A catalogue maker sells equipment to laboratories and small machine shops. These customers have one or two people who spend their day carrying small parts between benches and machines, and loading them. They want a mobile robot for this work: a driverless indoor vehicle that carries a six-axis collaborative arm and has a deck for a tray of parts.

It must pass ordinary doors, turn round in a narrow aisle and work beside people without fences. Floors are smooth and dry, at 5 to 35 °C, with short ramps. Coolant mist and dust reach the arm. Between jobs the machine charges itself at an existing 51.2 V dock, whose two sprung contacts stand 128 and 168 mm above the floor. Customers have no robot technician, so a drive or battery must come out without the body being taken apart.

The maker is a sheet-metal and light machining firm. Two fitters build each machine, and all tooling together may cost €60,000.

| Target or limit | Value |
|---|---|
| Yearly volume | 100 |
| Tool load | 5 kg, on an ISO 9409-1-50-4-M6 face |
| Reach from the arm's base axis | at least 800 mm |
| Deck load | 500 N |
| Deck height | 700 to 900 mm |
| Plan size | at most 1,000 × 600 mm |
| Turning on the spot | within a 1.2 m circle |
| Mass | at most 230 kg |
| Travel speed | at least 0.9 m/s |
| Ramps | up to 1:20 |
| Stop after a person is detected, loaded, level floor | within 0.6 m |
| Running time | 6 h at a mean of 400 W |
| Arm enclosure | IP54 |
| Works cost | at most €20,000 |

# The design

**What tips it and what stops it**

Two cases govern the vehicle. In the first it stands still while the arm holds 5 kg straight out to the side. In the second it brakes from full speed with 500 N on the deck. I allow 220 kg for the machine, 14 kg of it ballast, so the moving mass is 220 + 51 + 5 = 276 kg.

**Axle in the middle, arm at the front**

Two driven wheels and free casters cost less than four steered or roller wheels. With the axle at mid-length, the bumper corners sweep a 0.99 m circle. An axle moved back to the rear casters, 325 mm behind the middle, would sweep about 1.6 m and miss the 1.2 m limit.

The arm stands 242 mm ahead of the axle. Its reach is 408 + 376 + 102.5 = 886.5 mm, so it gets 678 mm past the front bumper. From above the axle it would get only 436 mm past, and the foot would split the tray space.

**Rigid casters, sprung drive wheels**

Sprung casters would let the deck lean whenever the arm reaches out. I therefore make the four casters rigid and press the drive wheels down on swing arms. Each coil spring, at 5.76 N/mm and squeezed by 49 mm, gives about 282 N. Through the lever of 326/236, and with some 70 N of wheel and motor weight, each tyre bears about 460 N. This falls to about 395 N when the wheel slips in reverse.

At the foot of a 1:20 ramp the floor drops about 8 mm below the line of the casters. The swing arm gives 236 × sin 3.5° = 14.4 mm each way.

The price is roll stability, because load on the drive wheels is missing from the casters. With 225 kg in all, the casters carry 2,207 − 920 = 1,287 N. Trailing inward they stand 154 mm from the middle, so they lift at 198 N m. Part of that is owed to ballast: two steel plates of 150 × 170 × 35 mm, 7 kg each, screwed to the chassis under the packs. Without them the casters would lift at 177 N m, or at 145 N m if the machine came to 185 kg. The loaded arm makes an estimated 116 N m at rest. The arm controller therefore holds the roll moment to 140 N m, and a tilt sensor stops the arm at 0.2°.

**Wheel drives that come out sideways**

On a 1:20 ramp the loaded vehicle needs 135 N, plus about 57 N for rolling, or some 10 N m per wheel. A bought 400 W servo motor with a 30:1 gearbox gives 35 N m and 100 rpm, which is 1.05 m/s on a 200 mm wheel. The gearbox's own output bearing carries the wheel.

The gearbox flange lies outside the swing arm, and the 60 mm motor passes through the arm's 80 mm eye. With the vehicle jacked up, the wheel cover and wheel off and the motor unplugged, six screws free the gearmotor.

**A stack of tiers round an open slot**

People must be seen on all sides. Two 270° safety scanners at diagonal corners do this for half the price of four, but they need a clear slot all round, from 237 to 272 mm high. The body is therefore a stack: skirt with batteries, slot, band with power electrics, and cabinet with controllers. A person lying on the floor stays below the slot, so each end also needs a safety sensor that looks lower; its place and field have to be worked out, and it takes back part of that saving. Until then the vehicle misses the need to work beside people without fences.

Four lines of 40 mm aluminium posts carry the stack, all inside the scanners' blind quadrants. Each post centres the plate above it, and the lower two of each line also centre the next post. M10 × 180 screws tie the cabinet frame down to the lowest pillars. A roll moment of 140 N m over their 300 mm spacing puts about 510 N on one front screw, since the arm stands just ahead of the front pair.

In the cabinet a welded frame of 40 × 40 × 2 mm steel tube takes the arm's load, so the skins need not be built to carry it. A 15 mm steel plate under the deck holds the arm's foot. The 10 mm aluminium deck spans 325 mm and sags about 0.13 mm under 500 N.

**Body without large tools**

Moulded panels of this size would use up the tooling money. At 100 a year I laser-cut and fold 2 mm steel, weld it and powder-coat it. The corners are 50 mm chamfers, which a press brake makes. Only the arched wheel covers are drawn. Besides that press tool there remain small ones for the castings, the joint caps and the tyres.

**Two joint sizes, three of each**

The payload alone asks 5 × 9.81 × 0.8865 = 43 N m of the shoulder. With the arm's own weight it is an estimated 106 N m. Six large modules would put about 10 kg more at the wrist and add some 80 N m, beyond the drive. Six different sizes would mean six sets of castings. Two sizes give 300 housings a year of each, enough for investment casting in A356, which serves the cost aim. The elbow, at 100 a year, is sand-cast.

- **Large joints:** 1.5 N m × 100 × 0.77 efficiency = 115 N m rated, 200 N m peak.
- **Wrist joints:** about 8 N m needed, 11 N m rated, 34 N m peak.

A strain wave reducer with a crossed roller bearing carries the output. A pin brake catches a star on the motor shaft. The star sits in a slip clutch: 150 N × 0.35 × 2 faces × 15.5 mm = 1.6 N m, or about 160 N m at a large joint. That holds the loaded arm, yet slips before the 200 N m peak.

**Joining modules from outside**

The joints meet face to face, so no screwdriver reaches the screws. Ten hexagon screws enter keyholes, the module is twisted 14°, and an open spanner tightens them in the gap. On the large coupling, ten M5 screws at about 6 kN each, with friction of 0.12 on a 48 mm radius, hold about 345 N m, against the joint's peak of 200 N m. A steel key bars the way back, and a rubber band covers the gap.

**Energy and wiring**

Two 25.6 V, 50 Ah packs in series match the dock and stay below 60 V. They hold 2,560 Wh. Each slides out through a hatch at its own end. Copper strips on the rear hatch meet the dock's contacts at 128 and 168 mm, and a contactor keeps them dead until the vehicle has docked.

The leads rise through a 56 mm way up the middle. In the arm, a power pair and a CAN pair run through every hollow shaft from board to board. They are held at both ends of each bore, so no twist reaches a terminal. The 12 mm arm cable bends at four diameters.

**Building and opening it**

1. The joint modules are built aside.
2. The chassis is welded, then takes casters, swing arms, pillars, ballast and batteries.
3. Skirt, band, top plate, frame, cabinet and deck follow from above.
4. The arm is coupled from the foot outward.
5. Gearmotors, wheels and side covers go in last, from the sides, as they do at a repair.

**Check against the brief**

- **Volume:** 100 a year suits the chosen processes.
- **Tool load and face:** face met; 5 kg not yet shown at the shoulder, which needs an estimated 106 of its 115 N m, or 111 N m with the wrist stretched in line and the load's centre 60 mm farther out. The arm has to be weighed and the joint's lasting torque measured warm; if that leaves no room, the large motor needs a longer stack. At the wrist, (11 − 8) N m / 49 N lets that centre, gripper included, lie about 60 mm from the middle of the tool face in any direction; much farther out, 5 kg is missed, so the buyer still has to name the gripper.
- **Reach:** met, 886.5 mm.
- **Deck load and height:** height met, 780 mm. 500 N is met if its centre lies within about 150 mm of the middle line: the casters then lift at (2,207 − 920 + 500) × 0.154 = 275 N m, against 140 from the arm and 75 from the load. At 185 kg, without ballast, they would lift at (1,864 − 920 + 500) × 0.154 = 222 N m, which is too close.
- **Plan size:** met, 900 × 524 mm over bumpers and wheel covers. With the arm folded over the deck, an 800 mm door leaves 138 mm on each side.
- **Turning circle:** met, 0.99 m.
- **Mass:** the pieces add up to about 206 kg and the ballast to 14 kg, together 220 kg. That leaves 10 kg below the limit for the leads and the low sensors, which are not in the sum, and for 60 Ah packs, which would add about 22 × 60/50 − 22 = 4.4 kg; to be weighed.
- **Speed:** met, 1.05 m/s.
- **Ramps:** met in travel and torque.
- **Stopping:** to be tested. With tyre friction of 0.6 the wheels can brake 276 kg at 1.72 m/s². The drives' braking ramp is therefore set to 1.7 m/s² and its time limit to 0.65 s; with 0.15 s to respond, the stop takes 0.48 m.
- **People beside it:** missed until the low sensors are in. Nor is it shown that the arm stops in time: the scanners' field ends 1 m beyond the bumper, and the arm reaches across 678 mm of that. Field and arm speed must be matched by calculation before release.
- **Running time:** 2,560 / 400 = 6.4 h to empty, so met only on a full discharge. The vehicle heads for the dock at 15 %, after 5.4 h, so in automatic use the 6 h are missed. The packs must grow to 60 Ah, which gives 3,072 × 0.85 / 400 = 6.5 h when new and warm; what is left with age and at 5 °C, and their fit between the pillars and through the hatches, has to be worked out.
- **Dock:** met in voltage and contact height.
- **Service:** met; drives leave sideways and packs endways.
- **IP54:** joints have shaft seals, O-rings and gaskets; to be tested.
- **5 to 35 °C:** not shown; the heat in joints, band and cabinet at 35 °C is still to be calculated.
- **Works cost and tooling:** not costed, so both limits stay open. Bought parts, material, the two fitters' hours and all tools must be priced and added up before release.

The weak spots follow from the light, narrow base. With the ballast, 58 N m separate the roll limit from a lifting caster; without it there would be 37 N m, and only 5 N m if the machine came to 185 kg. Should the scales show 199 kg with the ballast instead of 220 kg, the casters still lift at (2,001 − 920) × 0.154 = 166 N m, or 243 N m with the deck loaded. The base joint is held to 50 N m so that the tyres do not slip, and with 5 kg at full reach it turns at about 85°/s instead of 150°/s. The signal lamp hangs in the scanners' slot and can shade about 2.6° of the rear scanner's view. That shadow passes the bumper's outline only about 440 mm ahead of the axle, and the front scanner sees everything from 367 mm on, so the lamp may stay. There are no outriggers and no suspension lock, so positioning accuracy at the tool must be measured on real floors.

The model that follows doesn't yet have:

- **Low sensors:** no release without them.
- **60 Ah packs:** no release until they fit, or the buyer accepts 5.4 h.

design.py (build123d, millimetres) builds the pieces and their assembly, and ends with product, the parts list, where each made piece names the folder of its shop programs. Its other words: bodies: what moves as one, the first standing still; joins: how the copies of a body hold; joints: a tree, each at 0 in the pose drawn; stops: copies that meet at the end of a range; couples: gears, screws, belts and cables; rolls: how it runs on the floor; springs: their two ends; cables: drawn only; order: each copy with the way it comes from, and how far; show: about six seconds of the product at work; along: threaded on before the wire is fixed; carries: the load of its use; yearly: how many are made in a year; spec: the ratings, loads, sizes and flows of such a product; drives: what moves each axis; tools: tool points with their payload. Part 1 of 4:

FILE: design.py
"""Mobile manipulator: a six-axis 5 kg collaborative arm on a differential-drive cabinet base."""

import math
from functools import cache
from types import SimpleNamespace as Sizes

from build123d import *


# Vehicle. The origin lies on the floor under the drive axle; the arm end is +y.
WIDTH, LENGTH, CORNER = 470, 840, 50
SKIN, SKIN_R, SEAM = 2, 2, 0.8  # painted sheet, its inside bend radius, the gap round a flush panel
SKIRT_Z, SLOT_Z, BAND_Z, TOP_PLATE_Z, CABINET_Z, DECK_Z, DECK_TOP = 75, 237, 272, 368, 376, 770, 780
LID_Z, FLOOR_T = SLOT_Z - SKIN, 4
FLOOR_TOP = BAND_Z + FLOOR_T
SIDE_X, END_Y = WIDTH / 2, LENGTH / 2
COVER_Y, COVER_SCREW_Y = 200, 188  # half length of the side covers
SKIRT_SCREW_Z, BAND_SCREW_Z = (86, 205), (284, 354)
BACKING, STRIP_Y = 4, (178, 216)  # tapped strips and frames behind the flush panels
ARCH = Sizes(z=108, root=120, crown=105, proud=27, bend=3)
SLOPE_RUN, SLOPE_DROP = 150, 58
SLOPE_LENGTH = math.hypot(SLOPE_RUN, SLOPE_DROP)
DECK_REAR = SLOPE_RUN - END_Y
END_HALF = SIDE_X - CORNER - SKIN * math.tan(math.radians(22.5))  # the flat end walls are corner-welded to the chamfers
FLANGE = Sizes(width=26, y=(-255, 355), screw_x=222, screw_y=(-240, 40, 340), foot_y=(-220, 20, 320), driver=10.4, relief=2)
ACCESS = Sizes(y=61, z=571, length=578, height=314, lap=12, ledge=22, screws=[(a * y, b * z) for y, z in ((280, 110), (95, 146)) for a in (-1, 1) for b in (-1, 1)])
VENT = Sizes(y=-292, band_z=321, cabinet_z=645, rings=(12, 19, 26), slot=4, spoke=8, studs=((-25, -25), (25, 25)))
FAN = Sizes(size=60, depth=25)
CHARGE = Sizes(z=148, panel=(334, 128), corner=15, screws=((-98, 56), (98, 56), (-98, -56), (98, -56), (-157, 0), (157, 0)),
               block=(250, 68), face=160, proud=17, toe=3, strip=(148, 20, 4), strip_z=20, stud_x=62, screw_x=50, groove=(12, 2), sleeve=8, washer=(10, 1), lug=(1, 6, 22))
CONTROLS = Sizes(up=79, size=(304, 108), window=(288, 84), screws=[(x, y) for x in (-145, 0, 145) for y in (-48.5, 48.5)],
                 antennas=((-128, 29), (128, 29)), sockets=((-106, 19), (-11, 0)), flange=30, tether=26, button=(-54, 0), key=(38, 0), key_bezel=(19, 26), lamp=(127, 0),
                 rocker=(83, 0), rocker_hole=(22, 30), display=(-107, -17), display_hole=(50, 28), stop=(193, 68))
ANTENNA = Sizes(length=165, d=17)
DECK_SCREWS = [(x, y) for x in (-175, 175) for y in (-205, 205)]
DECK_EDGE, DECK_CABLE, GROMMET_D, ARM_CABLE_D = 1, (0, 60), 30, 12
ARM_CABLE_BEND, GROMMET_MOUTH = 4, 25  # the arm's cable bends at four diameters, into the flared mouth of its grommet
BUMPER = Sizes(z=42, height=32, depth=28, nose=12, end_y=315, screw_y=372, lead_y=358, screw_z=62)
SERVICE = Sizes(z=321, isolator=(-40, 0), socket=(40, 0), release=(90, 0), body=(50, 45))  # in the band's front wall

# Chassis, suspension and frame
CHASSIS = Sizes(z=44, t=8, x=230, y=419, corner=39, wheel_gap=(212, 112), gearbox_gap=(128, 62))
CHASSIS_TOP = CHASSIS.z + CHASSIS.t
RIM = Sizes(t=3, height=30, end_y=125, notch=16)  # drill, reamer and drift reach the pivot lugs through a notch in line with them
CASTER = Sizes(x=172, y=325, wheel=75, width=25, trail=18, height=100, plate=(66, 80, 4), holes=(46, 60), well=120)
BRIDGE = Sizes(t=6, bend=8, span=136, length=410)
BRIDGE_TOP = CASTER.height + BRIDGE.t
PILLARS, PILLAR_D = [(x, y) for x in (-150, 150) for y in (-205, 205)], 40
TIER = Sizes(spigot=19.9, socket=20, hole=20.4, lap=3, driver=18, tie=180, relief=8)  # each post pilots the plate and the post above it
HARNESS_D = 56  # the cable way up the middle
WHEEL = Sizes(r=100, x=215, width=40, hub=82, rim=74, web=(238, 253), seat=240, recess=(30, 246), holes=58, pcd=42)
# The gearbox's flange lies outside the swing arm, in the dish of the wheel, and the motor is smaller than the arm's eye.
# With wheel cover and wheel off and the motor unplugged, six screws free both, and they are drawn out sideways as one.
GEARBOX = Sizes(ratio=30, body=80, flange=104, pcd=92, input_x=140, flange_x=218, nose_x=228, output=56, motor=60, motor_corner=7, motor_x=12)
MOTOR_SOCKETS = Sizes(size=16, height=7, encoder=30, brake=55, power=80)  # on top of each wheel motor, from the vehicle's middle
# The pivot lies low and far ahead, so that braking and reversing take only 0.28 of their force off the wheel. It drops 14.5 mm, for the foot of a 1:12 ramp.
SWING = Sizes(x=180, width=30, eye=55, pivot_y=236, pivot_z=66, root=24, boss=12, spring_y=-90, tail=20, tail_end=-110, bush=14, slot=16, slot_end=-79, droop=3.5, bump=3.5)
LUG = Sizes(t=10, width=26, gap=1.4, tab=(14, 6), play=0.2)  # a tab stands in a slot of the chassis plate
PIVOT = Sizes(d=12, head=18, head_t=4, groove=9, clip_t=1.1)
# Its spring and its own weight press each wheel down with 460 N, 395 N when it slips in reverse: enough to back over a 4 mm step with the deck loaded.
SPRING = Sizes(wire=3.5, outer=30, coils=14, free=139, fitted=90)
# The post's screw comes from below. With the wheel hanging it lets the spring out by all of its 29 mm, and the post slides out of the arm's forked tail.
POST = Sizes(foot=14, sleeve=21, cap=34, cap_t=4, screw=40, spanner=(4, 13))
BUFFER = Sizes(d=30, height=18, shore=90)  # it holds the hanging wheel's motor clear of the chassis plate
# A pack lies on two rails and a caster bridge, its inner end under a hook, and slides out through the hatch in its end of the skirt.
# Its ears meet two stop screws while its weight is still over the bridge.
BATTERY = Sizes(width=244, height=88, y=(50, 355), lip=24, screws=[(-60, 368), (60, 368)], ear=(6.5, 20), ear_y=200, stops=[(-129, 368), (129, 368)], handle=(90, 30, 10), socket=(95, 54))
BATTERY_PLUG = Sizes(d=34, length=42, thread=28, engaged=12)
REST = Sizes(t=3, width=200, hook=30, play=0.6)
BATTERY_RAIL = Sizes(t=4, x=80, nose=7)
# Ballast, sawn from flat bar, lies between the rails under each pack and clear of the rest's hook, so that it goes in from above.
BALLAST = Sizes(size=(150, 170), t=35, y=167, screw_x=50)
SCANNER = Sizes(at=(185, 367), head=66, body=68, drop=30, height=50, ears=((-44, 0), (0, -44)))
SIGNAL_LAMP_AT = (-205, 300)
FRAME = Sizes(tube=40, wall=2, foot_t=8, y=(-265, 320), plate_t=15, plate_x=200, arm_plate_y=(140, 340))
FRAME_FOOT_TOP, RAIL_Z = CABINET_Z + FRAME.foot_t, DECK_Z - FRAME.plate_t - FRAME.tube
EAR = Sizes(reach=12, t=4)  # mounting ears of the bought electrics
# The units in the band lie between its two side covers, those in the cabinet behind the access panels, except the router, which lies to the rear of them.
BAND_UNITS = {"Wheel drive": ((150, 90, 45), [(-130, 0), (130, 0)]), "Converter": ((160, 90, 38), [(0, -110)]), "Contactor": ((54, 54, 55), [(-160, -90), (-160, -150)]),
              "Main fuse": ((80, 30, 30), [(160, -85)]), "Busbar block": ((90, 24, 30), [(160, -140)]), "Vehicle controller": ((200, 120, 50), [(0, 124)]),
              "Fuse block": ((60, 40, 30), [(170, 110)]), "Converter fuse": ((50, 16, 25), [(170, 67)]), "Charge fuse": ((60, 24, 30), [(170, 160)]),
              "Speed monitor": ((70, 36, 45), [(-170, 80)]), "Brake battery": ((80, 56, 50), [(-170, 144)])}
CABINET_UNITS = {"Arm controller": ((220, 260, 170), [(0, 230)]), "Safety relay": ((110, 45, 50), [(0, -62)]), "Computer": ((200, 140, 70), [(0, -174)]), "Router": ((140, 90, 32), [(0, -320)]),
                 "Edge evaluator": ((45, 40, 50), [(80, 0)]), "Tilt sensor": ((40, 30, 25), [(-80, 0)])}

# Arm
ARM_Y, SHOULDER_HEIGHT, UPPER_ARM, FOREARM, ELBOW_OFFSET, FLANGE_REACH = 242, 122, 408, 376, 121.5, 94
POSE = (-2, 88, 158, -18, -96, 0)  # J1 with the shoulder toward -x at 0; J2 from upright; J3 from straight; J4 to J6
JOINT_RANGE, GEAR_RATIO = 175, 100
COUPLING_SCREWS, TWIST, LIP, BAND_T = 10, 14, 1, 2  # a module is twisted home on its keyholes; a lip round each port pilots it
# A key, screwed into the port from outside, lies in both halves of each coupling: it sets the angle and bars the way back to the keyholes.
KEY = Sizes(angle=81, width=6, t=3, corner=1.3, floor=3.3, z=(-5.5, 3), screw=2.5, screw_l=8, screw_z=-2.75, play=0.02)
TUBE_PIN = Sizes(d=3, length=6, bore=2.98)  # sets the angle of each bonded tube end
SPIGOT_PLAY, REAR_PILOT, BAND_STRETCH = 0.04, 1.5, 0.021
BOND_LINE, ARM_TUBE_BOND, CABLE_TUBE_PRESS = 0.05, 0.3, 0.03  # on the diameter: between machined faces, in drawn tube, and in the output flange
O_RING = Sizes(cord=1.5, gland=1.2, groove=2.1)  # a face seal under the reducer, squeezed by 20 %
SEAL_LIP = 0.4
RIM_BEAD = Sizes(cap=0.7, housing=0.6, height=3)

# Joint modules: z runs from the output to the cap, and the side port looks along +x. All sizes from "plate" on are inside
LARGE = Sizes(
    name="Large", r=60, nose_r=59, port_r=56.5, port=64, output=76.5, front=-66.5, step=-40, rim=43, tilt=17, top=74, blend=4, cap_wall=2.5, cap_edge=6,
    plate=4, plate_r=55, neck_r=42, screw=5, screw_l=12, screw_r=48, washer=(10, 1), keyhole=10.8, rib=4, well=26, well_x=44.5, pocket_r=(17, 52), pocket_depth=20, way=8, way_x=49,
    gear_r=53.5, gear_face=-63, gear_flange=-42, gear_seat=-24, gear_screw=5, gear_screws=8, gear_screw_r=48, gear_screw_l=40, gear_screw_z=-54.5, o_ring=74,
    cup_r=31, roller_r=40, roller_back=-50, output_seal=(85, 4), inner_seal=(20, 26, 4), out_screw=6, out_screws=8, out_screw_r=30, out_screw_l=14, wave=(-35, -26),
    bearing="6805", bearing_size=(25, 37, 7), seal=(40, 5), stator_r=(28, 42.5), stack=(-15, 8), winding=3.5, rotor_bore=45, bearing_boss=(43, 48), shoulder=14, cavity_r=53.5,
    shaft_bore=17, shaft_end=22, flat=0.8, tube=(15, 1.5), tube_seat=14, rear_t=5, hub_r=22, notch=(36, 10),
    solenoid=(16, 13), solenoid_stud=5, brake_r=33, pin=5, stroke=4, star=(26, 37, 2), motor_ring=(44, 4), output_ring=(26, 4),
    clutch=Sizes(d=28, newtons=150, lining=(23, 38), plate=1.5), motor_lead=4.5, guard_screw_r=29,
    circlip=Sizes(groove=21, free=26.6, t=1.2, lug=4.2), bearing_clip=Sizes(groove=23.9, free=28.3, t=1.2), bore_clip=Sizes(groove=39, free=32.5, t=1.5),
    standoff=4, standoff_r=47, standoffs=(32, 13), board_r=52.5, terminal=Sizes(pitch=5.08, mouth=5.3, entry=5), power_wire=2.8, bus_wire=1.4, bundle=7.2,
    motor="1.5 N m 450 W", gear="25", rated=115, peak=200, speed=150)
SMALL = Sizes(
    name="Small", r=40, nose_r=39, port_r=37.5, port=45, output=57.5, front=-47.5, step=-31, rim=31, tilt=15, top=60, blend=3, cap_wall=2, cap_edge=5,
    plate=3, plate_r=36, neck_r=26.5, screw=3, screw_l=8, screw_r=31, washer=(7, 0.5), keyhole=7.6, rib=3, well=18, well_x=28, pocket_r=(12, 34), pocket_depth=14, way=8, way_x=31.5,
    gear_r=36.5, gear_face=-45.5, gear_flange=-30, gear_seat=-20, gear_screw=4, gear_screws=6, gear_screw_r=32, gear_screw_l=25, gear_screw_z=-38, o_ring=46,
    cup_r=18, roller_r=24, roller_back=-36, output_seal=(54, 3), inner_seal=(11, 17, 4), out_screw=4, out_screws=6, out_screw_r=16, out_screw_l=12, wave=(-28, -21),
    bearing="6802", bearing_size=(15, 24, 5), seal=(26, 4), stator_r=(15, 25), stack=(-6, 7), winding=2.5, rotor_bore=19, bearing_boss=None, shoulder=12, cavity_r=36,
    shaft_bore=9, shaft_end=13, flat=0.7, tube=(8, 1), tube_seat=7.5, rear_t=4, hub_r=15, notch=(20, 8),
    solenoid=(12, 11), solenoid_stud=4, brake_r=21.5, pin=4, stroke=3, star=(18, 24, 1.5), motor_ring=(30, 4), output_ring=(17, 4),
    clutch=Sizes(d=18, newtons=35, lining=(14, 22), plate=1), motor_lead=3, guard_screw_r=21,
    circlip=Sizes(groove=12.4, free=16.4, t=1, lug=3.4), bearing_clip=Sizes(groove=14.3, free=17.1, t=1), bore_clip=Sizes(groove=25.2, free=20.8, t=1.2),
    standoff=3, standoff_r=30.5, standoffs=(28, 7), board_r=35, terminal=Sizes(pitch=3.5, mouth=4.5, entry=3), power_wire=1.9, bus_wire=1.2, bundle=5,
    motor="0.35 N m 110 W", gear="14", rated=11, peak=34, speed=180)
BOARD_T, BRAKE_ANGLE, STANDOFF_ANGLES = 1.6, 240, (60, 180, 300)
GASKET_T, GASKET_GAP = 3, 2  # foam, squeezed by a third
# The brake's clutch: a long spring presses the star between two linings. It slips at 165 N m on a large joint (loaded arm 106, peak 200)
# and at 22 N m on a wrist (8 and 34); 0.4 mm of tolerance or wear changes that by 8 %.
CLUTCH = Sizes(free=10, fitted=5, lining_t=1, friction=0.35, drawn_into=0.3)
CLIP_PLAY, AIR_GAP, SET_SCREW, ROTOR_ANGLE = 0.1, 0.6, (2.5, 4), 135
# The star runs in a pan. The leads of motor, thermistor and brake lie under its floor, and rise outside its wall to their plugs
GUARD = Sizes(floor=1.5, wall=1.2, gap=1, play=0.3, rim=4.5, screw=(3, 8), angle=150, boss=8.6, boss_t=4, window=6)
# On both sides of a drive board the four chain wires are tied into a cradle, so that no twist reaches a terminal
CRADLE = Sizes(wall=1.2, flange=1.2, groove=3.4, bead=0.9, flat=0.5, play=0.7, lead_in=0.5)
CRADLE_TOP = CRADLE.flange + CRADLE.groove + CRADLE.bead
RING_SHOULDER = Sizes(width=0.6, t=1)  # of a support ring, under its drive board
TIE = Sizes(width=1.8, t=0.8, head=(3, 3.2))
# The large motor reaches forward round the boss of the front bearing, so its rotor goes on from the front, against a collar at the rear
MOTOR = Sizes(clear=1, overhang=1, ledge=1.5, collar=(1.5, 2))
for m in (LARGE, SMALL):  # the stack from the gear to the cap
    m.shaft_nose = m.roller_back - m.inner_seal[2] - 0.5
    m.wave_clip_z = m.wave[0] - m.circlip.t
    m.wave_land = m.wave_clip_z - 1.6
    m.front_bearing = m.gear_seat + m.seal[1] + 1
    m.bearing_seat = m.bearing_size[1] + 0.02  # the front bearing floats; the rear one locates the shaft
    m.bearing_top = m.shoulder + m.bearing_size[2]
    m.hub_top = m.bearing_top + 3
    m.band_bore = round(2 * m.plate_r * (1 - BAND_STRETCH), 1)
    m.web_top = m.front_bearing + m.bearing_size[2]
    m.rotor_z = (m.stack[0] - MOTOR.overhang, m.stack[1] + MOTOR.overhang)
    m.collar_z = m.rotor_z[1] if m.bearing_boss else m.rotor_z[0] - MOTOR.collar[1]
    m.motor_floor = min(m.web_top, m.stack[0] - m.winding - MOTOR.clear)
    m.boss_foot_z = m.rotor_z[0] - MOTOR.clear
    m.rear_top = m.shoulder + m.rear_t
    m.star_z = m.rear_top + m.solenoid[1] + 2
    m.linings = (m.star_z - CLUTCH.lining_t, m.star_z + m.star[2])
    m.clutch_z = m.linings[0] - m.clutch.plate - CLUTCH.fitted
    m.thrust_plates = (m.clutch_z - m.clutch.plate, m.clutch_z + CLUTCH.fitted, m.linings[1] + CLUTCH.lining_t)
    m.circlip_z = m.thrust_plates[2] + m.clutch.plate
    m.ring_z = m.circlip_z + m.circlip.t
    m.shaft_top = m.ring_z + m.motor_ring[1]
    m.output_ring_z = m.shaft_top + AIR_GAP
    m.board_z = m.rear_top + m.standoffs[0]
    m.board_top = m.board_z + BOARD_T
    m.boss_z = m.board_top + m.standoffs[1]
    m.tube_z = (3 - m.output, m.board_top - 0.5)
    m.guard_z = m.rear_top + m.solenoid[1] - GUARD.floor
    m.guard_r = m.star[1] + GUARD.gap + GUARD.wall
    m.cradle_r = m.bundle / 2 + CRADLE.wall
# Sockets on a drive board, as parts of its radius
SOCKETS = {"port power": (0.47, 0.23), "port bus": (0.53, -0.25), "bore power": (0.03, 0.46), "bore bus": (0.03, -0.44), "motor": (0.14, 0.8), "brake": (-0.12, -0.86),
           "thermistor": (0.72, 0.45)}

FOOT = Sizes(r=58, flange_r=85, flange_t=14, height=SHOULDER_HEIGHT - LARGE.output, bore_r=38, bolt_r=73, plug_z=27, seat=24)
COLLAR = Sizes(r=56, length=24, bore_r=35, spigot=30)
UPPER_TUBE = Sizes(d=86, wall=3, length=UPPER_ARM - 2 * (LARGE.port + COLLAR.length))
ELBOW = Sizes(r=58, drop=ELBOW_OFFSET - LARGE.output, reach=76, end_r=38, wall=5, bores=(40, 25), flanges=(14, 10),
              # sections through the bend: the (x, z) of each one's inner and outer edge
              rows=[((58, 0), (-58, 0)), ((58.5, -2), (-56, -19)), ((60, -4.5), (-39, -53)), ((63.5, -6.3), (-4, -76)), ((69, -7), (38, -83)), ((76, -7), (76, -83))])
FITTING = Sizes(gap=4, length=9, bore_r=22, spigot=25)
FOREARM_TUBE = Sizes(d=76, wall=3, length=FOREARM - ELBOW.reach - SMALL.port - 2 * FITTING.length)
# The tool face is ISO 9409-1-50-4-M6.
TOOL = Sizes(length=FLANGE_REACH - SMALL.output, face=63, face_t=7, recess=(31.5, 6), pcd=50, room=(25, 19), board_r=24, board_screw_r=18.5, socket_z=-12, seam=(-7.5, -6.5, 0.4))

# Standard parts: pitch, clearance hole, socket head, hexagon across flats, hexagon head and nut height, key
THREAD = {2.5: Sizes(pitch=0.45, clear=2.9, head=4.5, flats=5, hex_t=1.7, nut=2, key=2),
          3: Sizes(pitch=0.5, clear=3.4, head=5.5, flats=5.5, hex_t=2, nut=2.4, key=2.5), 4: Sizes(pitch=0.7, clear=4.5, head=7, flats=7, hex_t=2.8, nut=3.2, key=3),
          5: Sizes(pitch=0.8, clear=5.5, head=8.5, flats=8, hex_t=3.5, nut=4.7, key=4), 6: Sizes(pitch=1, clear=6.6, head=10, flats=10, hex_t=4, nut=5.2, key=5),
          8: Sizes(pitch=1.25, clear=9, head=13, flats=13, hex_t=5.3, nut=6.8, key=6), 10: Sizes(pitch=1.5, clear=11, head=16, flats=16, hex_t=6.4, nut=8.4, key=8)}
CLINCH = {3: Sizes(shank=4.2, shank_t=0.9, body=6.3, body_t=1.5), 4: Sizes(shank=5.4, shank_t=0.9, body=7.9, body_t=2)}

X, Y, Z = Vector(1, 0, 0), Vector(0, 1, 0), Vector(0, 0, 1)
UP, DOWN = (Align.CENTER, Align.CENTER, Align.MIN), (Align.CENTER, Align.CENTER, Align.MAX)
CUT, KEEP = Mode.SUBTRACT, Mode.INTERSECT


# ---------------------------------------------------------------- features


def polar(r, angle):
    return r * math.cos(math.radians(angle)), r * math.sin(math.radians(angle))


def circle_of(r, count, start=0):
    return [polar(r, start + 360 * k / count) for k in range(count)]


def corners_of(width, length):
    return [(a * width / 2, b * length / 2) for a in (-1, 1) for b in (-1, 1)]


def chamfered(corners):
    """The points of an outline whose corners are (u, v), or (u, v, chamfer)."""
    points = []
    for before, corner, after in zip(corners[-1:] + corners[:-1], corners, corners[1:] + corners[:1]):
        here = Vector(corner[:2])
        ends = [here + (Vector(p[:2]) - here).normalized() * corner[2] for p in (before, after)] if len(corner) > 2 else [here]
        points += [(p.X, p.Y) for p in ends]
    return points


def outline(corners, plane=Plane.XZ):
    with BuildSketch(plane) as sketch:
        Polygon(*chamfered(corners), align=None)
    return sketch.sketch


def bent(path, t, r, plane=Plane.XY):
    """Section of a sheet that lies to the left of path, bent to the inside radius r."""
    points = [Vector(p) for p in path]
    lefts = [Z.cross((b - a).normalized()) for a, b in zip(points, points[1:])]
    pairs = list(zip(lefts[:1] + lefts, lefts + lefts[-1:]))
    other = [p + (a + b) * (t / (1 + a.dot(b))) for p, (a, b) in zip(points, pairs)]
    with BuildSketch(plane) as sketch:
        Polygon(*[(p.X, p.Y) for p in points + other[::-1]], align=None)
        for p, q, (a, b) in list(zip(points, other, pairs))[1:-1]:
            for corner, radius in zip((p, q) if a.cross(b).Z > 0 else (q, p), (r + t, r)):
                fillet(sketch.vertices().sort_by_distance(corner)[0], radius)
    return sketch.sketch


def disc(d, z0, z1, mode=Mode.ADD, at=((0, 0),), plane=Plane.XY):
    with Locations(*[plane * Pos(u, v, z0) for u, v in at]):
        Cylinder(d / 2, z1 - z0, align=UP, mode=mode)


def block(width, length, z0, z1, mode=Mode.ADD, at=((0, 0),), plane=Plane.XY):
    with Locations(*[plane * Pos(u, v, z0) for u, v in at]):
        Box(width, length, z1 - z0, align=UP, mode=mode)


def hexagon(flats, z):
    with BuildSketch(Plane.XY.offset(z)) as sketch:
        RegularPolygon(flats / 2, 6, major_radius=False)
    return sketch.sketch


def holes(face, at, d, depth, tap=False, through=False, sink=0, head=None, ream=False, pitch=None):
    """A pattern of holes that go into the plane face; head is a counterbore's (d, depth)."""
    pitch = (pitch or THREAD[d].pitch) if tap else 0
    drilled = round(depth + (0 if through else 1.5 * pitch + 0.1 * tap + 0.6 * ream), 2)
    return Sizes(at=[face.from_local_coords(p) for p in at], along=-face.z_dir, d=d, depth=depth, drilled=drilled, pitch=pitch, through=through, sink=sink, head=head, ream=ream)


def tapped(face, at, d, t):
    return holes(face, at, d, t, tap=True, through=True)


def blind_tapped(face, at, d, engaged):
    return holes(face, at, d, round(engaged + 1.5 * THREAD[d].pitch + 0.1, 1), tap=True)


def clearance(face, at, d, t, sunk=False, head=None):
    return holes(face, at, THREAD[d].clear, t, through=True, sink=round(2.24 * d + 0.1, 1) * sunk, head=head)


def drill(patterns):
    for h in patterns:
        with Locations(*[Plane(p, z_dir=-h.along) for p in h.at]):
            Cylinder(h.d / 2, h.depth, align=DOWN, mode=CUT)
            if h.drilled > h.depth:
                Cylinder((h.d - (h.pitch or 0.3)) / 2, h.drilled, align=DOWN, mode=CUT)
            if h.sink:
                Cone(h.d / 2, h.sink / 2, (h.sink - h.d) / 2, align=DOWN, mode=CUT)
            if h.head:
                Cylinder(h.head[0] / 2, h.head[1], align=DOWN, mode=CUT)


def level(z):
    return Plane.XY.offset(z)


def underside(z):
    """Looks down; a point (u, v) on it lies at x = u, y = -v."""
    return Plane((0, 0, z), x_dir=X, z_dir=-Z)


def turned(corners, patterns=()):
    """A piece that is only turned about z and drilled."""
    with BuildPart() as part:
        revolve(outline(corners), Axis.Z)
        drill(patterns)
    return part.part


def sleeve(bore, d, z0, z1):
    with BuildPart() as part:
        disc(d, z0, z1)
        disc(bore, z0, z1, CUT)
    return part.part


# ---------------------------------------------------------------- standard parts


@cache
def screw(standard, d, length):
    t = THREAD[d]
    head = {"ISO4762": [(d / 2, 0), (t.head / 2, 0), (t.head / 2, d, d / 10), (0, d)],
            "ISO7380": [(d / 2, 0), (0.95 * d, 0), (0.95 * d, 0.08 * d), (0.75 * d, 0.35 * d), (0.4 * d, 0.55 * d), (0, 0.55 * d)],
            "ISO10642": [(d / 2, -0.62 * d), (1.12 * d, 0), (0, 0)], "ISO4026": [(d / 2, 0), (0, 0)]}[standard]
    with BuildPart() as part:
        revolve(outline([(0, -length), (d / 2, -length), *head]), Axis.Z)
        extrude(hexagon({"ISO4762": t.key, "ISO4026": d / 2}.get(standard, 0.62 * d), head[-1][1]), -0.4 * d, mode=CUT)
    return part.part


def hexagon_bolt(d, length):
    with BuildPart() as part:
        disc(d, -length, 0)
        extrude(hexagon(THREAD[d].flats, 0), THREAD[d].hex_t)
    return part.part


@cache
def nut(d, flats, t):
    with BuildPart() as part:
        extrude(hexagon(flats, 0), t)
        disc(d, 0, t, CUT)
    return part.part


@cache
def pin(d, length):
    return turned([(0, 0), (d / 2, 0, d / 10), (d / 2, length, d / 10), (0, length)])


@cache
def clinch_nut(d):
    c = CLINCH[d]
    return turned([(d / 2, -c.shank_t), (c.shank / 2, -c.shank_t), (c.shank / 2, 0), (c.body / 2, 0), (c.body / 2, c.body_t), (d / 2, c.body_t)])


def make_charging_nut():
    with BuildPart() as part:
        add(nut(5, THREAD[5].flats, THREAD[5].nut))
        add(sleeve(5, 7.5, THREAD[5].nut, THREAD[5].nut + 1.5))
    return part.part


def wave_spring(bore, d):
    strip, heights = (d - bore) / 6, [(CLUTCH.fitted + CLUTCH.drawn_into) * k / 4 for k in range(5)]
    inside = [(bore / 2 + 2 * strip * (k % 2), z) for k, z in enumerate(heights)]
    return turned(inside + [(r + strip, z) for r, z in inside[::-1]])


def circlip(clip):
    """DIN 471, with the lugs for the pliers on both sides of its gap."""
    r, y, reach = (clip.groove + clip.lug) / 2, 1 + clip.lug / 2, clip.groove / 2 + clip.lug
    with BuildPart() as part:
        with BuildSketch():
            Circle(clip.free / 2)
            Rectangle(clip.free, 4 * y - 2, align=(Align.MAX, Align.CENTER))
            Circle(reach, mode=KEEP)
            Circle(clip.groove / 2, mode=CUT)
            Rectangle(clip.free, 2, align=(Align.MAX, Align.CENTER), mode=CUT)
            with Locations(*[(-math.sqrt(r * r - y * y), s * y) for s in (-1, 1)]):
                Circle(clip.lug / 4, mode=CUT)
        extrude(amount=clip.t)
    return part.part


def snap_ring(clip):
    """A ring of flat wire for a DIN 471 or DIN 472 groove. Its section is the same all round, and it has no lugs."""
    bore, d = sorted((clip.groove, clip.free))
    with BuildPart() as part:
        add(sleeve(bore, d, 0, clip.t))
        block(d, 2, 0, clip.t, CUT, [(-d / 2, 0)])
    return part.part


def o_ring(bore):
    with BuildPart() as part:
        Torus((bore + O_RING.cord) / 2, O_RING.cord / 2)
    return part.part


@cache
def make_pivot_clip():
    with BuildPart() as part:
        disc(18.8, 0, PIVOT.clip_t)
        disc(PIVOT.groove, 0, PIVOT.clip_t, CUT)
        block(12, 7.6, 0, PIVOT.clip_t, CUT, [(6, 0)])
    return part.part


# ---------------------------------------------------------------- joint modules


def slanted(m, z):
    """A plane through the axis at z that rises toward the port, as the rim of the cap does."""
    return Plane((0, 0, z), x_dir=(math.cos(math.radians(m.tilt)), 0, math.sin(math.radians(m.tilt))), z_dir=(-math.sin(math.radians(m.tilt)), 0, math.cos(math.radians(m.tilt))))


def port_face(m):
    return Plane((m.port, 0, 0), x_dir=-Z, z_dir=X)


def coupling_circle(m):
    return circle_of(m.screw_r, COUPLING_SCREWS, 180 / COUPLING_SCREWS)


def coupling_holes(m, face):
    return blind_tapped(face, coupling_circle(m), m.screw, m.screw_l - m.plate - m.washer[1])


def key_floor(m, face=Plane.XY):
    """The floor of a keyway, at its screw; it looks outward, and its y is the port's axis."""
    return Plane(face.location * Rot(0, 0, KEY.angle) * Plane((m.plate_r - KEY.floor, 0, KEY.screw_z), x_dir=Y, z_dir=X).location)


def key_hole(m, face=Plane.XY):
    return blind_tapped(key_floor(m, face), [(0, 0)], KEY.screw, KEY.screw_l - KEY.t)


def keyway(m, z0, z1, face=Plane.XY):
    with BuildSketch(face.offset(z0)) as sketch:
        with PolarLocations(m.plate_r - KEY.floor, 1, KEY.angle):
            RectangleRounded(4 * KEY.t, KEY.width, KEY.corner, align=(Align.MIN, Align.CENTER))
    return extrude(sketch.sketch, z1 - z0, dir=face.z_dir, mode=Mode.PRIVATE)


def port_keyway(m, face=Plane.XY):
    return keyway(m, KEY.z[0], LIP + 1, face)


KEY_HOLES = [clearance(Plane((KEY.t, 0, KEY.screw_z), z_dir=X), [(0, 0)], KEY.screw, KEY.t)]


def key_outline():
    return panel(KEY.t, KEY.width - KEY.play, KEY.corner, [(KEY.t / 2, 0)], level(KEY.z[0] + KEY.play))


def make_coupling_key():
    with BuildPart() as part:
        extrude(key_outline(), KEY.z[1] - KEY.z[0] - KEY.play)
        drill(KEY_HOLES)
    return part.part


def coupling_screw(m):
    """A hexagon screw with its captive washer; the washer stands on z = 0."""
    d, t = m.washer
    with BuildPart() as part:
        disc(m.screw, t - m.screw_l, 0)
        disc(d, 0, t)
        extrude(hexagon(THREAD[m.screw].flats, t), THREAD[m.screw].hex_t)
    return part.part


def pilot_r(m):
    return m.plate_r + SPIGOT_PLAY / 2


def keyholes(m):
    with BuildSketch() as sketch:
        for k in range(COUPLING_SCREWS):
            start = (k + 0.5) * 360 / COUPLING_SCREWS
            SlotArc(Edge.make_circle(m.screw_r, start_angle=start, end_angle=start + TWIST), THREAD[m.screw].clear)
            with Locations(polar(m.screw_r, start + TWIST)):
                Circle(m.keyhole / 2)
    return sketch.sketch


def port_pockets(m):
    """Pockets between the ribs that run from the wire well to each screw boss."""
    with BuildSketch(port_face(m)) as sketch:
        Circle(m.pocket_r[1])
        Circle(m.pocket_r[0], mode=CUT)
        with PolarLocations(m.screw_r, COUPLING_SCREWS, 180 / COUPLING_SCREWS):
            Circle(m.screw + 1, mode=CUT)
            Rectangle(m.screw_r, m.rib, align=(Align.MAX, Align.CENTER), mode=CUT)
        with PolarLocations(m.plate_r - KEY.floor - KEY.screw_l, 1, KEY.angle):  # the boss for the key
            Rectangle(2 * KEY.screw_l, KEY.width + m.rib, align=(Align.MIN, Align.CENTER), mode=CUT)
        fillet(sketch.vertices(), m.rib / 3)
    return sketch.sketch


def web_corners(m, stock=0):
    """The web as the motor sees it, outward from the front bearing. The bearing's boss has a wider foot round the seal."""
    floor, step = m.motor_floor + stock, m.boss_foot_z + stock
    rim = (m.stator_r[1] - MOTOR.ledge - stock, floor)
    if not m.bearing_boss:
        return [rim]
    boss, foot = (d / 2 + stock for d in m.bearing_boss)
    return [(boss, m.web_top + stock), (boss, step), (foot, step), (foot, floor), rim]


def housing_room(m, stock=0):
    """Half section of a housing's bore: gear seat, seal, front bearing, stator seat and rear room."""
    seal_r, bearing_r, stator_r, top = m.seal[0] / 2, m.bearing_seat / 2, m.stator_r[1], m.top
    if stock:
        return [(0, m.front - 5), (m.gear_r - stock, m.front - 5), (m.gear_r - stock, m.gear_seat - stock), (bearing_r - 1 - stock, m.gear_seat - stock), (bearing_r - 1 - stock, m.web_top + stock),
                *web_corners(m, stock), (stator_r - MOTOR.ledge - stock, m.shoulder + stock), (m.cavity_r - stock, m.shoulder + stock), (m.cavity_r - stock, top), (0, top)]
    return [(0, m.front), (m.gear_r + 0.5, m.front), (m.gear_r, m.front + 0.5), (m.gear_r, m.gear_seat), (seal_r, m.gear_seat, 0.3), (seal_r, m.front_bearing - 1), (bearing_r, m.front_bearing - 1),
            (bearing_r, m.web_top, 0.3), *web_corners(m), (stator_r - MOTOR.ledge, m.stack[0]), (stator_r, m.stack[0]),
            (stator_r, m.shoulder, 0.3), (m.cavity_r, m.shoulder), (m.cavity_r, top), (0, top)]


def gear_screw_circle(m):
    return circle_of(m.gear_screw_r, m.gear_screws, 180 / m.gear_screws)


def standoff_circle(m):
    return [polar(m.standoff_r, a) for a in STANDOFF_ANGLES]


def housing_holes(m):
    return Sizes(gear=blind_tapped(underside(m.gear_seat), gear_screw_circle(m), m.gear_screw, m.gear_screw_l - (m.gear_seat - m.gear_screw_z)),
                 standoffs=blind_tapped(level(m.shoulder), standoff_circle(m), m.standoff, 2 * m.standoff),
                 way=holes(level(m.shoulder), [(m.way_x, 0)], m.way, m.shoulder), port=coupling_holes(m, port_face(m)), key=key_hole(m, port_face(m)))


def housing_casting(m, stock=0):
    """The T-shaped barrel with its ribbed port; stock is left on the faces that are machined."""
    with BuildPart() as part:
        disc(2 * m.nose_r, m.front - stock, m.top)
        disc(2 * m.port_r, -m.port, LIP + stock, plane=port_face(m))
        fillet([e for e in part.edges() if e.geom_type not in (GeomType.LINE, GeomType.CIRCLE)], m.blend)
        with BuildPart():  # the barrel is a step fuller behind its nose
            disc(2 * m.r, m.front, m.top)
            disc(2 * m.nose_r - 4, m.front, m.top, CUT)
            split(bisect_by=slanted(m, m.step), keep=Keep.TOP)
        with BuildPart():  # and flares under the cap
            disc(2 * (m.r + RIM_BEAD.housing), m.front, m.top)
            disc(2 * m.nose_r - 4, m.front, m.top, CUT)
            split(bisect_by=slanted(m, m.rim).offset(-RIM_BEAD.height), keep=Keep.TOP)
        split(bisect_by=slanted(m, m.rim), keep=Keep.BOTTOM)
        revolve(outline(housing_room(m, stock)), Axis.Z, mode=CUT)
        if not stock:
            disc(2 * pilot_r(m), 0, LIP, CUT, plane=port_face(m))
        with BuildPart(mode=CUT):  # the pockets end on the barrel's wall
            extrude(port_pockets(m), -m.pocket_depth)
            extrude(port_pockets(m), LIP + 2)
            disc(2 * (m.gear_r + m.rib), -m.top, m.top, CUT)
        disc(m.well, m.well_x - m.port, LIP + 2, CUT, plane=port_face(m))
    return part.part


def housing(m):
    with BuildPart() as part:
        add(housing_casting(m))
        add(port_keyway(m, port_face(m)), mode=CUT)
        drill(vars(housing_holes(m)).values())
    return part.part


def cap_body(m, wall=0):
    """The outside of a cap, or with wall the room in it, with two degrees of draft and not yet cut to the rim."""
    low = m.rim - m.r / 2
    r = m.r + 1 - wall
    with BuildPart() as part:
        revolve(outline([(0, low), (r, low), (r - (m.top - wall - low) * math.tan(math.radians(2)), m.top - wall), (0, m.top - wall)]), Axis.Z)
        fillet(part.edges().filter_by(GeomType.CIRCLE).sort_by(Axis.Z)[-1], m.cap_edge - wall)
    return part.part


def cap_rim(m):
    return slanted(m, m.rim).offset(GASKET_GAP)


def cap_holes(m):
    return [clearance(level(m.top), standoff_circle(m), m.standoff, m.top - m.boss_z, sunk=True)]


def cap_outside(m):
    with BuildPart() as part:
        add(cap_body(m, -RIM_BEAD.cap))  # a bead runs round the rim
        split(bisect_by=cap_rim(m).offset(RIM_BEAD.height), keep=Keep.BOTTOM)
        add(cap_body(m))
    return part.part


def cap(m):
    with BuildPart() as part:
        add(cap_outside(m))
        add(cap_body(m, m.cap_wall), mode=CUT)
        split(bisect_by=cap_rim(m), keep=Keep.TOP)
        with Locations(*[(x, y, m.boss_z) for x, y in standoff_circle(m)]):
            Cone(m.standoff + 0.3, m.standoff + 0.5, m.top - m.cap_wall / 2 - m.boss_z, align=UP)
        drill(cap_holes(m))
    return part.part


def cap_gasket(m):
    stretch = 1 / math.cos(math.radians(m.tilt))
    with BuildPart() as part:
        with BuildSketch():
            for r, mode in ((m.r, Mode.ADD), (m.cavity_r + 0.5, CUT)):
                SlotOverall(2 * r * stretch, 2 * r, mode=mode)
        extrude(amount=GASKET_T)
    return part.part


def keyhole_plate(m, neck_end):
    """The corners from the mating face to the end of the groove in which the screw heads lie."""
    return [(m.plate_r, 0, 0.3), (m.plate_r, m.plate), (m.neck_r, m.plate), (m.neck_r, neck_end)]


def keyed(m, corners, patterns=()):
    with BuildPart() as part:
        revolve(outline(corners), Axis.Z)
        extrude(keyholes(m), m.plate, mode=CUT)
        add(keyway(m, 0, m.plate), mode=CUT)
        drill(patterns)
    return part.part


def output_flange_section(m):
    """Its rim runs in the housing's bore with a narrow gap, in front of the reducer's lip seal."""
    shield, seat, bore = m.output + m.front + 0.5, m.output + m.gear_face, m.tube_seat / 2
    rim, pilot, floor = min(m.gear_r - 0.3, m.plate_r), m.roller_r + SPIGOT_PLAY / 2, m.output + m.tube_z[0]
    return [(m.tube[0] / 2 - m.tube[1], 0, 0.5), *keyhole_plate(m, shield), (rim, shield), (rim, seat + 2.5, 0.3), (pilot, seat + 2.5, 0.3), (pilot, seat),
            (bore, seat, 0.3), (bore, floor), (m.tube[0] / 2 - m.tube[1], floor)]


def cable_tube_section(m):
    """One end is pressed into the output flange; the other carries the output's encoder ring against a shoulder."""
    (z0, z1), r, bore = m.tube_z, m.tube[0] / 2, m.tube[0] / 2 - m.tube[1]
    tight, free = (m.tube_seat + CABLE_TUBE_PRESS) / 2, m.tube_seat / 2 - 0.01
    return [(bore, z0), (tight, z0, 0.2), (tight, m.gear_face + 0.5), (r, m.gear_face + 0.5), (r, m.output_ring_z), (free, m.output_ring_z), (free, z1, 0.2), (bore, z1)]


def output_screw_circle(m):
    return circle_of(m.out_screw_r, m.out_screws)


def output_flange_holes(m):
    return [clearance(underside(0), output_screw_circle(m), m.out_screw, m.output + m.gear_face, head=(THREAD[m.out_screw].head + 1, m.out_screw + 1))]


def gap_band(m, width):
    return sleeve(m.band_bore, 2 * (m.plate_r + BAND_T), 0, width)


def band_width(m):
    return m.output + m.front - LIP - 0.3


def shaft_section(m):
    bore, end, journal, seat = m.shaft_bore / 2, m.shaft_end / 2 - 0.01, m.bearing_size[0] / 2 + 0.005, (m.rotor_bore - BOND_LINE) / 2
    nose, abut, land = m.inner_seal[0] / 2, m.bearing_size[0] / 2 + 1.4, m.bearing_size[0] / 2 - 0.02
    collar, collar_top = seat + MOTOR.collar[0], m.collar_z + MOTOR.collar[1]
    if m.bearing_boss:
        start = m.web_top + 2 * MOTOR.clear
        hub = [(abut, start), (seat, start, 0.5), (seat, m.collar_z), (collar, m.collar_z), (collar, collar_top), (abut, collar_top)]
    else:
        hub = [(abut, m.collar_z), (collar, m.collar_z), (collar, collar_top), (seat, collar_top), (seat, m.rotor_z[1] + 1, 0.3), (abut, m.rotor_z[1] + 1)]

    def groove(clip, z, before, after):  # DIN 471
        return [(before, z), (clip.groove / 2, z), (clip.groove / 2, z + clip.t + CLIP_PLAY), (after, z + clip.t + CLIP_PLAY)]

    return [(bore, m.shaft_nose, 0.2), (nose, m.shaft_nose, 0.4), (nose, m.wave_land), (end, m.wave_land), *groove(m.circlip, m.wave_clip_z - CLIP_PLAY, end, end), (end, m.wave[1]),
            (journal, m.wave[1], 0.5), (journal, m.web_top), (abut, m.web_top), *hub, (abut, m.shoulder), (journal, m.shoulder), *groove(m.bearing_clip, m.bearing_top, journal, land),
            (land, m.thrust_plates[0], 0.2), (end, m.thrust_plates[0]), *groove(m.circlip, m.circlip_z - CLIP_PLAY, end, end), (end, m.shaft_top, 0.3), (bore, m.shaft_top, 0.2)]


def shaft_flats(m):
    """The first drives the wave generator, the second the clutch's plates and the encoder ring."""
    return [(m.wave_land, m.wave[1]), (m.thrust_plates[0], m.shaft_top)]


def rotor_shaft(m):
    with BuildPart() as part:
        revolve(outline(shaft_section(m)), Axis.Z)
        for z0, z1 in shaft_flats(m):
            block(2 * m.flat, m.shaft_end, z0, z1, CUT, [(m.shaft_end / 2, 0)])
    return part.part


def flatted_bore(m, play):
    with BuildSketch() as sketch:
        Circle(m.shaft_end / 2 + play)
        with Locations((m.shaft_end / 2 - m.flat + play + 0.01, 0)):
            Rectangle(5, m.shaft_end, align=(Align.MIN, Align.CENTER), mode=CUT)
    return sketch.sketch


def thrust_plate(m):
    with BuildPart() as part:
        disc(m.clutch.lining[1], 0, m.clutch.plate)
        extrude(flatted_bore(m, 0.1), m.clutch.plate, mode=CUT)
    return part.part


def rear_flange_section(m):
    """The rear bearing lies between its shoulder and a snap ring in a DIN 472 groove. The shaft's ring spins inside this one, 1.85 mm or more away, so neither may have lugs."""
    pilot, seat, low, groove = m.stator_r[1] - SPIGOT_PLAY / 2, m.bearing_seat / 2, m.shoulder - REAR_PILOT, m.bore_clip.groove / 2
    groove_top = m.bearing_top + m.bore_clip.t + CLIP_PLAY
    return [(seat - 2, low), (pilot, low, 0.3), (pilot, m.shoulder), (m.cavity_r - 0.5, m.shoulder), (m.cavity_r - 0.5, m.rear_top, 0.3), (m.hub_r, m.rear_top), (m.hub_r, m.hub_top, 0.5),
            (seat, m.hub_top, 0.3), (seat, groove_top), (groove, groove_top), (groove, m.bearing_top), (seat, m.bearing_top), (seat, m.shoulder), (seat - 2, m.shoulder)]


def guard_screws(m):
    return circle_of(m.guard_screw_r, 2, GUARD.angle)


def rear_flange_holes(m):
    top, t = level(m.rear_top), m.rear_t + REAR_PILOT
    return [clearance(top, standoff_circle(m), m.standoff, m.rear_t), tapped(top, [polar(m.brake_r, BRAKE_ANGLE)], m.solenoid_stud, t), tapped(top, guard_screws(m), GUARD.screw[0], t)]


def wire_notch(start, width, z):
    """A round-ended notch from x = start out through the rim."""
    with BuildSketch(level(z)) as sketch:
        with Locations((start + 20, 0)):
            SlotOverall(40, width)
    return sketch.sketch


def rear_flange(m):
    with BuildPart() as part:
        revolve(outline(rear_flange_section(m)), Axis.Z)
        extrude(wire_notch(*m.notch, m.rear_top), -m.rear_t - 2, mode=CUT)
        drill(rear_flange_holes(m))
    return part.part


def brake_star(m):
    """It is held between the clutch's linings, and slips if the pin catches it at speed."""
    root, tip, t = m.star
    with BuildPart() as part:
        with BuildSketch() as sketch:
            Circle(root)
            with PolarLocations(root, 6, 30):
                Rectangle(2 * (tip - root), m.pin + 1)
            fillet(sketch.vertices(), 1.2)
            Circle(m.shaft_end / 2 + 0.12, mode=CUT)
        extrude(amount=t)
    return part.part


def star_guard(m):
    """A collar pilots the pan on the rear flange's hub. A cradle rises from its wall through the board's notch, for the wires from the port."""
    collar, floor, top, cradle_top = m.hub_r + GUARD.play, m.guard_z + GUARD.floor, m.star_z + m.star[2] + GUARD.rim, m.board_top + CRADLE_TOP
    inside, way, screw_d = m.guard_r - GUARD.wall, [(m.way_x, 0)], GUARD.screw[0]
    with BuildPart() as part:
        revolve(outline([(collar, m.rear_top, 0.4), (collar + GUARD.floor, m.rear_top), (collar + GUARD.floor, m.guard_z), (m.guard_r, m.guard_z, 0.5), (m.guard_r, top), (inside, top),
                         (inside, floor), (collar, floor)]), Axis.Z)
        disc(GUARD.boss, m.rear_top, floor, at=guard_screws(m))
        with BuildPart():
            block(m.way_x - inside, m.cradle_r, m.guard_z, top, at=[((m.way_x + inside) / 2, 0)])
            disc(2 * m.cradle_r, m.guard_z, cradle_top, at=way)
            disc(2 * m.cradle_r + CRADLE.play, cradle_top - CRADLE.bead, cradle_top, at=way)  # the bead takes half the play of the board's notch
            disc(m.bundle, m.guard_z, cradle_top, CUT, way)
            with Locations((m.way_x, 0, cradle_top)):
                Cone(m.bundle / 2, m.bundle / 2 + 0.5, CRADLE.bead, align=DOWN, mode=CUT)
            split(bisect_by=Plane.YZ.offset(m.way_x), keep=Keep.BOTTOM)
        disc(m.solenoid[0] + 2 * GUARD.play, m.rear_top, floor + GUARD.play, CUT, [polar(m.brake_r, BRAKE_ANGLE)])
        with Locations(Rot(0, 0, ROTOR_ANGLE) * Pos(inside, 0, m.ring_z - 0.5)):  # a window for the key of the encoder ring's set screw
            Box(GUARD.window, GUARD.window, GUARD.window, align=UP, mode=CUT)
        drill([clearance(level(floor), guard_screws(m), screw_d, floor - m.rear_top, head=(THREAD[screw_d].head + 0.7, floor - m.rear_top - GUARD.boss_t))])
    return part.part


def support_ring_section(m):
    """An acetal bush centres the drive board and its read heads on the cable tube before the board is screwed down. It goes onto the tube first,
    and is trapped between the tube's end and the board over its shoulder. Its lip keeps the wires off the turning end of the tube."""
    bore, wires, flange, top = (m.tube_seat + SPIGOT_PLAY) / 2, m.bundle / 2, BOARD_T + CRADLE.flange, BOARD_T + CRADLE_TOP
    hole = board_hole(m)[0]
    seat, shoulder, bead = (hole - SPIGOT_PLAY) / 2, hole / 2 + RING_SHOULDER.width, m.cradle_r + CRADLE.bead
    return [(bore, -RING_SHOULDER.t, 0.3), (shoulder, -RING_SHOULDER.t), (shoulder, 0), (seat, 0), (seat, flange, CRADLE.lead_in), (m.cradle_r, flange),
            (m.cradle_r, top - CRADLE.bead), (bead, top - CRADLE.bead), (bead, top), (wires, top), (wires, BOARD_T, 0.4), (bore, BOARD_T)]


def board_hole(m):
    """(diameter, place of the flat) of the hole that holds the support ring against the twist of the wires."""
    return m.tube_seat + 3, (m.tube_seat + 3) / 2 - CRADLE.flat


def support_ring(m):
    d, flat = board_hole(m)
    with BuildPart() as part:
        revolve(outline(support_ring_section(m)), Axis.Z)
        block(d, 2 * d, 0, BOARD_T + CRADLE.flange, CUT, [(flat - SPIGOT_PLAY + d / 2, 0)])
        block(d, 2 * d, BOARD_T + CRADLE.flange, BOARD_T + CRADLE_TOP, CUT, [(d / 2, 0)])  # the half that is left is the cradle
    return part.part


def cable_tie(m):
    """Drawn tight round the back of a cradle and the wires in it."""
    r, wires = m.cradle_r, m.bundle / 2 - 0.1
    with BuildSketch() as loop:
        Circle(r)
        split(bisect_by=Plane.YZ, keep=Keep.BOTTOM)
        Polygon((0, -r), (wires / math.sqrt(1 - (wires / r) ** 2), 0), (0, r), align=None)
        fillet(loop.vertices().sort_by(Axis.X)[-1], wires)
    with BuildPart() as part:
        extrude(offset(loop.sketch, TIE.t, mode=Mode.PRIVATE), TIE.width / 2, both=True)
        block(TIE.head[0], TIE.head[0], -TIE.head[1] / 2, TIE.head[1] / 2, at=[(TIE.head[0] / 2 + 0.1, -r - TIE.head[0] / 2 + TIE.t)])
        extrude(loop.sketch, TIE.head[1], both=True, mode=CUT)
    return part.part


def socket_at(m, name):
    return tuple(round(m.board_r * v, 1) for v in SOCKETS[name])


def encoder_heads(m):
    """(x, width, length, height) of the motor's and the output's read head under the board."""
    return [(2 - m.motor_ring[0] / 2, 6, 10, m.board_z - m.shaft_top - AIR_GAP), (0.5 - m.output_ring[0] / 2, 3.6, 8, m.board_z - m.output_ring_z - m.output_ring[1] - AIR_GAP)]

def drive_board(m):
    (d, flat), notch = board_hole(m), m.cradle_r + CRADLE.play
    with BuildPart() as part:
        disc(2 * m.board_r, 0, BOARD_T)
        disc(d, 0, BOARD_T, CUT)
        block(2 * CRADLE.flat, d, 0, BOARD_T, at=[(flat + CRADLE.flat, 0)])
        disc(m.standoff + 0.3, 0, BOARD_T, CUT, standoff_circle(m))
        extrude(wire_notch(m.way_x - notch, 2 * notch, 0), BOARD_T, mode=CUT)
    return part.part




def stator(m):
    (bore, r), (z0, z1) = m.stator_r, m.stack
    low, high = z0 - m.winding, z1 + m.winding
    return turned([(bore, z0), (bore + 1, z0), (bore + 1, low, 1), (r - 2.5, low, 1), (r - 2.5, z0), (r - BOND_LINE / 2, z0), (r - BOND_LINE / 2, z1), (r - 2.5, z1), (r - 2.5, high, 1), (bore + 1, high, 1), (bore + 1, z1), (bore, z1)])


def rotor(m):
    return sleeve(m.rotor_bore, 2 * m.stator_r[0] - 1, *m.rotor_z)


def bearing_ring(m, outer):
    bore, d, width = m.bearing_size
    part = bore + 0.32 * (d - bore)
    r, back = (part / 2 + 0.05, d / 2) if outer else (part / 2, bore / 2)
    race = [(r, 0), (r, width / 2 - 1), (r - 0.7, width / 2), (r, width / 2 + 1), (r, width)]
    return turned([(back, width), (back, 0), *race])


def raceway(m, play):
    """The V in which the crossed rollers run, behind the output seal."""
    r, low = m.roller_r + play, m.gear_face + 3 + m.output_seal[1]
    middle, half = (low + m.gear_flange) / 2, (m.gear_flange - low) / 4
    return [(r, middle - half), (r - half, middle), (r, middle + half)]


def roller_inner_ring(m):
    r, bore, skirt, end = m.roller_r, m.inner_seal[1] / 2, m.cup_r + 1, m.gear_flange - 0.5
    threads = holes(underside(m.gear_face), output_screw_circle(m), m.out_screw, m.roller_back - m.gear_face - 1)
    return turned([(bore, m.gear_face, 0.3), (r, m.gear_face, 0.3), *raceway(m, 0), (r, end), (skirt, end), (skirt, m.roller_back), (bore, m.roller_back)], [threads])


def roller_outer_ring(m):
    bore, r, z0, (seal_d, seal_width) = m.roller_r + 0.05, m.gear_r - 0.05, m.gear_face + 3, m.output_seal
    bolts = clearance(underside(z0), gear_screw_circle(m), m.gear_screw, m.gear_flange - z0, head=(THREAD[m.gear_screw].head + 0.5, m.gear_screw_z - z0))
    return turned([(seal_d / 2, z0), (seal_d / 2, z0 + seal_width), (bore, z0 + seal_width), *raceway(m, 0.05), (bore, m.gear_flange), (r, m.gear_flange), (r, z0)], [bolts])


def circular_spline(m):
    teeth, r, floor = m.cup_r, m.gear_r - 0.01, m.gear_seat - O_RING.gland
    inner, outer = ((m.o_ring + O_RING.cord + way * O_RING.groove) / 2 for way in (-1, 1))
    bolts = clearance(underside(m.gear_flange), gear_screw_circle(m), m.gear_screw, m.gear_seat - m.gear_flange)
    return turned([(teeth + 2, m.gear_flange), (r, m.gear_flange), (r, m.gear_seat, 0.5), (outer, m.gear_seat), (outer, floor), (inner, floor), (inner, m.gear_seat),
                   (teeth + 0.6, m.gear_seat), (teeth + 0.6, m.wave[0]), (teeth + 2, m.wave[0])], [bolts])


def flexspline(m):
    r, bore, z0, (z1, z2) = m.cup_r, m.inner_seal[0] / 2 + 1, m.roller_back, m.wave
    return turned([(bore, z0), (0.6 * r, z0), (0.6 * r, z0 + 1), (r, z0 + 1), (r, z1), (r + 0.5, z1), (r + 0.5, z2), (r - 0.6, z2), (r - 0.6, z0 + 1.8), (0.6 * r, z0 + 1.8), (0.6 * r, z0 + 3.5), (bore, z0 + 3.5)])


def wave_generator(m):
    with BuildPart() as part:
        disc(2 * m.cup_r - 1.3, *m.wave)
        extrude(flatted_bore(m, 0.005), m.wave[0], mode=CUT)
    return part.part


def encoder_ring(bore, size):
    """A magnetic ring on a hub, tapped for a set screw along x."""
    d, t = size
    with BuildPart() as part:
        add(sleeve(bore, d, 0, t))
        disc(SET_SCREW[0], 0, d / 2, CUT, [(0, t / 2)], Plane.YZ)
    return part.part


def solenoid_case(m):
    r, h, stud = m.solenoid[0] / 2, m.solenoid[1], m.solenoid_stud / 2
    guide, room = m.pin / 2 + 0.05, m.pin / 2 + 1.55
    return turned([(0, -m.rear_t), (stud, -m.rear_t), (stud, 0), (r, 0), (r, h, 0.5), (guide, h), (guide, 4 + m.stroke), (room, 4 + m.stroke), (room, 2), (0, 2)])


def brake_pin(m):
    r, tip = m.pin / 2, m.solenoid[1] + 1
    return turned([(0, 2), (r + 1.5, 2), (r + 1.5, 4), (r, 4), (r, tip, 0.5), (0, tip)])


def cable_bush(m):
    """Grips the four wires, which are sleeved there, at the output's end of the bore; they twist only between it and the tie on the support ring."""
    bore, wires = m.tube[0] / 2 - m.tube[1], m.bundle / 2 - 0.05
    return turned([(wires, -1), (m.tube[0] / 2, -1), (m.tube[0] / 2, 0), (1.03 * bore, 0), (1.03 * bore, 6), (wires, 6)])


def standoff_stud(m, upper):
    return 1.5 * m.standoff + BOARD_T if upper else 2 * m.standoff + m.rear_t


def standoff_floor(m, upper):
    return max(m.standoffs[upper] - 2.5 * m.standoff, 1)


def standoff(m, upper):
    length = m.standoffs[upper]
    with BuildPart() as part:
        extrude(hexagon(THREAD[m.standoff].flats, 0), length)
        disc(m.standoff, -standoff_stud(m, upper), 0)
        disc(m.standoff, standoff_floor(m, upper), length, CUT)
    return part.part


def encoder_head(m, which):
    x, width, length, height = encoder_heads(m)[which]
    with BuildPart() as part:
        block(width, length, -height, 0, at=[(x, 0)])
    return part.part


# ---------------------------------------------------------------- foot, links and tool end


def port_lip(m, r, z):
    """The corners of the lip that pilots a keyhole plate on the face at z."""
    return [(r, z + LIP, 0.3), (pilot_r(m), z + LIP, 0.3), (pilot_r(m), z)]


FOOT_SECTION = [(FOOT.bore_r, 0, 0.5), (FOOT.flange_r, 0, 0.5), (FOOT.flange_r, FOOT.flange_t, 2), (FOOT.r, FOOT.flange_t), *port_lip(LARGE, FOOT.r, FOOT.height), (FOOT.bore_r, FOOT.height, 0.5)]
FOOT_BOLTS, FOOT_DOWELS = circle_of(FOOT.bolt_r, 4, 45), circle_of(FOOT.bolt_r, 2)
FOOT_SOCKET_FACE = Plane((0, 2 - FOOT.r, FOOT.plug_z), x_dir=X, z_dir=-Y)
FOOT_SEAT = level(FOOT.height).rotated((0, 0, 180 / COUPLING_SCREWS))  # two of its screws straddle the socket
FOOT_HOLES = Sizes(coupling=coupling_holes(LARGE, FOOT_SEAT), key=key_hole(LARGE, FOOT_SEAT), bolts=clearance(level(FOOT.flange_t), FOOT_BOLTS, 8, FOOT.flange_t),
                   dowels=holes(level(FOOT.flange_t), FOOT_DOWELS, 6.02, FOOT.flange_t, through=True, ream=True),
                   socket=holes(FOOT_SOCKET_FACE, [(0, 0)], 16, FOOT.r - FOOT.bore_r, tap=True, through=True, pitch=1))


def make_foot():
    with BuildPart() as part:
        revolve(outline(FOOT_SECTION), Axis.Z)
        disc(FOOT.seat, 0, 3, CUT, plane=FOOT_SOCKET_FACE)
        add(port_keyway(LARGE, FOOT_SEAT), mode=CUT)
        drill(vars(FOOT_HOLES).values())
    return part.part


def spigot(tube, shoulder, length, bore_r):
    """The corners of a spigot that is bonded into a tube."""
    r = (tube.d - 2 * tube.wall - ARM_TUBE_BOND) / 2
    return [(r, shoulder), (r, shoulder + length, 1), (bore_r, shoulder + length, 0.5)]


COLLAR_SECTION = [(COLLAR.bore_r, 0, 0.5), *keyhole_plate(LARGE, band_width(LARGE) + LIP), (COLLAR.r, band_width(LARGE) + LIP), (COLLAR.r, COLLAR.length - 3), (UPPER_TUBE.d / 2 + 1, COLLAR.length),
                  *spigot(UPPER_TUBE, COLLAR.length, COLLAR.spigot, COLLAR.bore_r)]
FITTING_NECK = SMALL.plate + FITTING.gap
FITTING_SECTION = [(FITTING.bore_r, 0, 0.5), *keyhole_plate(SMALL, FITTING_NECK), (FOREARM_TUBE.d / 2, FITTING_NECK), (FOREARM_TUBE.d / 2, FITTING.length),
                   *spigot(FOREARM_TUBE, FITTING.length, FITTING.spigot, FITTING.bore_r + 9), (FITTING.bore_r + 9, FITTING.length + 3), (FITTING.bore_r, FITTING.length + 3)]
FOREARM_BAND_WIDTH = FITTING_NECK - LIP


def pin_face(tube, z, side=1):
    return Plane((side * tube.d / 2, 0, z), x_dir=Y, z_dir=side * X)


def spigot_pin_hole(tube, end):
    return holes(pin_face(tube, end.length + end.spigot / 2), [(0, 0)], TUBE_PIN.d, 3 * tube.wall + 1, through=True, ream=True)


def tube_pin_holes(tube, end, far_side):
    return [holes(pin_face(tube, z, side), [(0, 0)], TUBE_PIN.bore, tube.wall + 1, through=True, ream=True) for z, side in ((end.spigot / 2, 1), (tube.length - end.spigot / 2, far_side))]


COLLAR_HOLES, FITTING_HOLES = [spigot_pin_hole(UPPER_TUBE, COLLAR)], [spigot_pin_hole(FOREARM_TUBE, FITTING)]
UPPER_TUBE_HOLES, FOREARM_TUBE_HOLES = tube_pin_holes(UPPER_TUBE, COLLAR, 1), tube_pin_holes(FOREARM_TUBE, FITTING, -1)


def make_collar():
    return keyed(LARGE, COLLAR_SECTION, COLLAR_HOLES)


def make_forearm_fitting():
    return keyed(SMALL, FITTING_SECTION, FITTING_HOLES)


def arm_tube(tube, patterns):
    with BuildPart() as part:
        add(sleeve(tube.d - 2 * tube.wall, tube.d, 0, tube.length))
        drill(patterns)
    return part.part


def make_upper_arm_tube():
    return arm_tube(UPPER_TUBE, UPPER_TUBE_HOLES)


def make_forearm_tube():
    return arm_tube(FOREARM_TUBE, FOREARM_TUBE_HOLES)
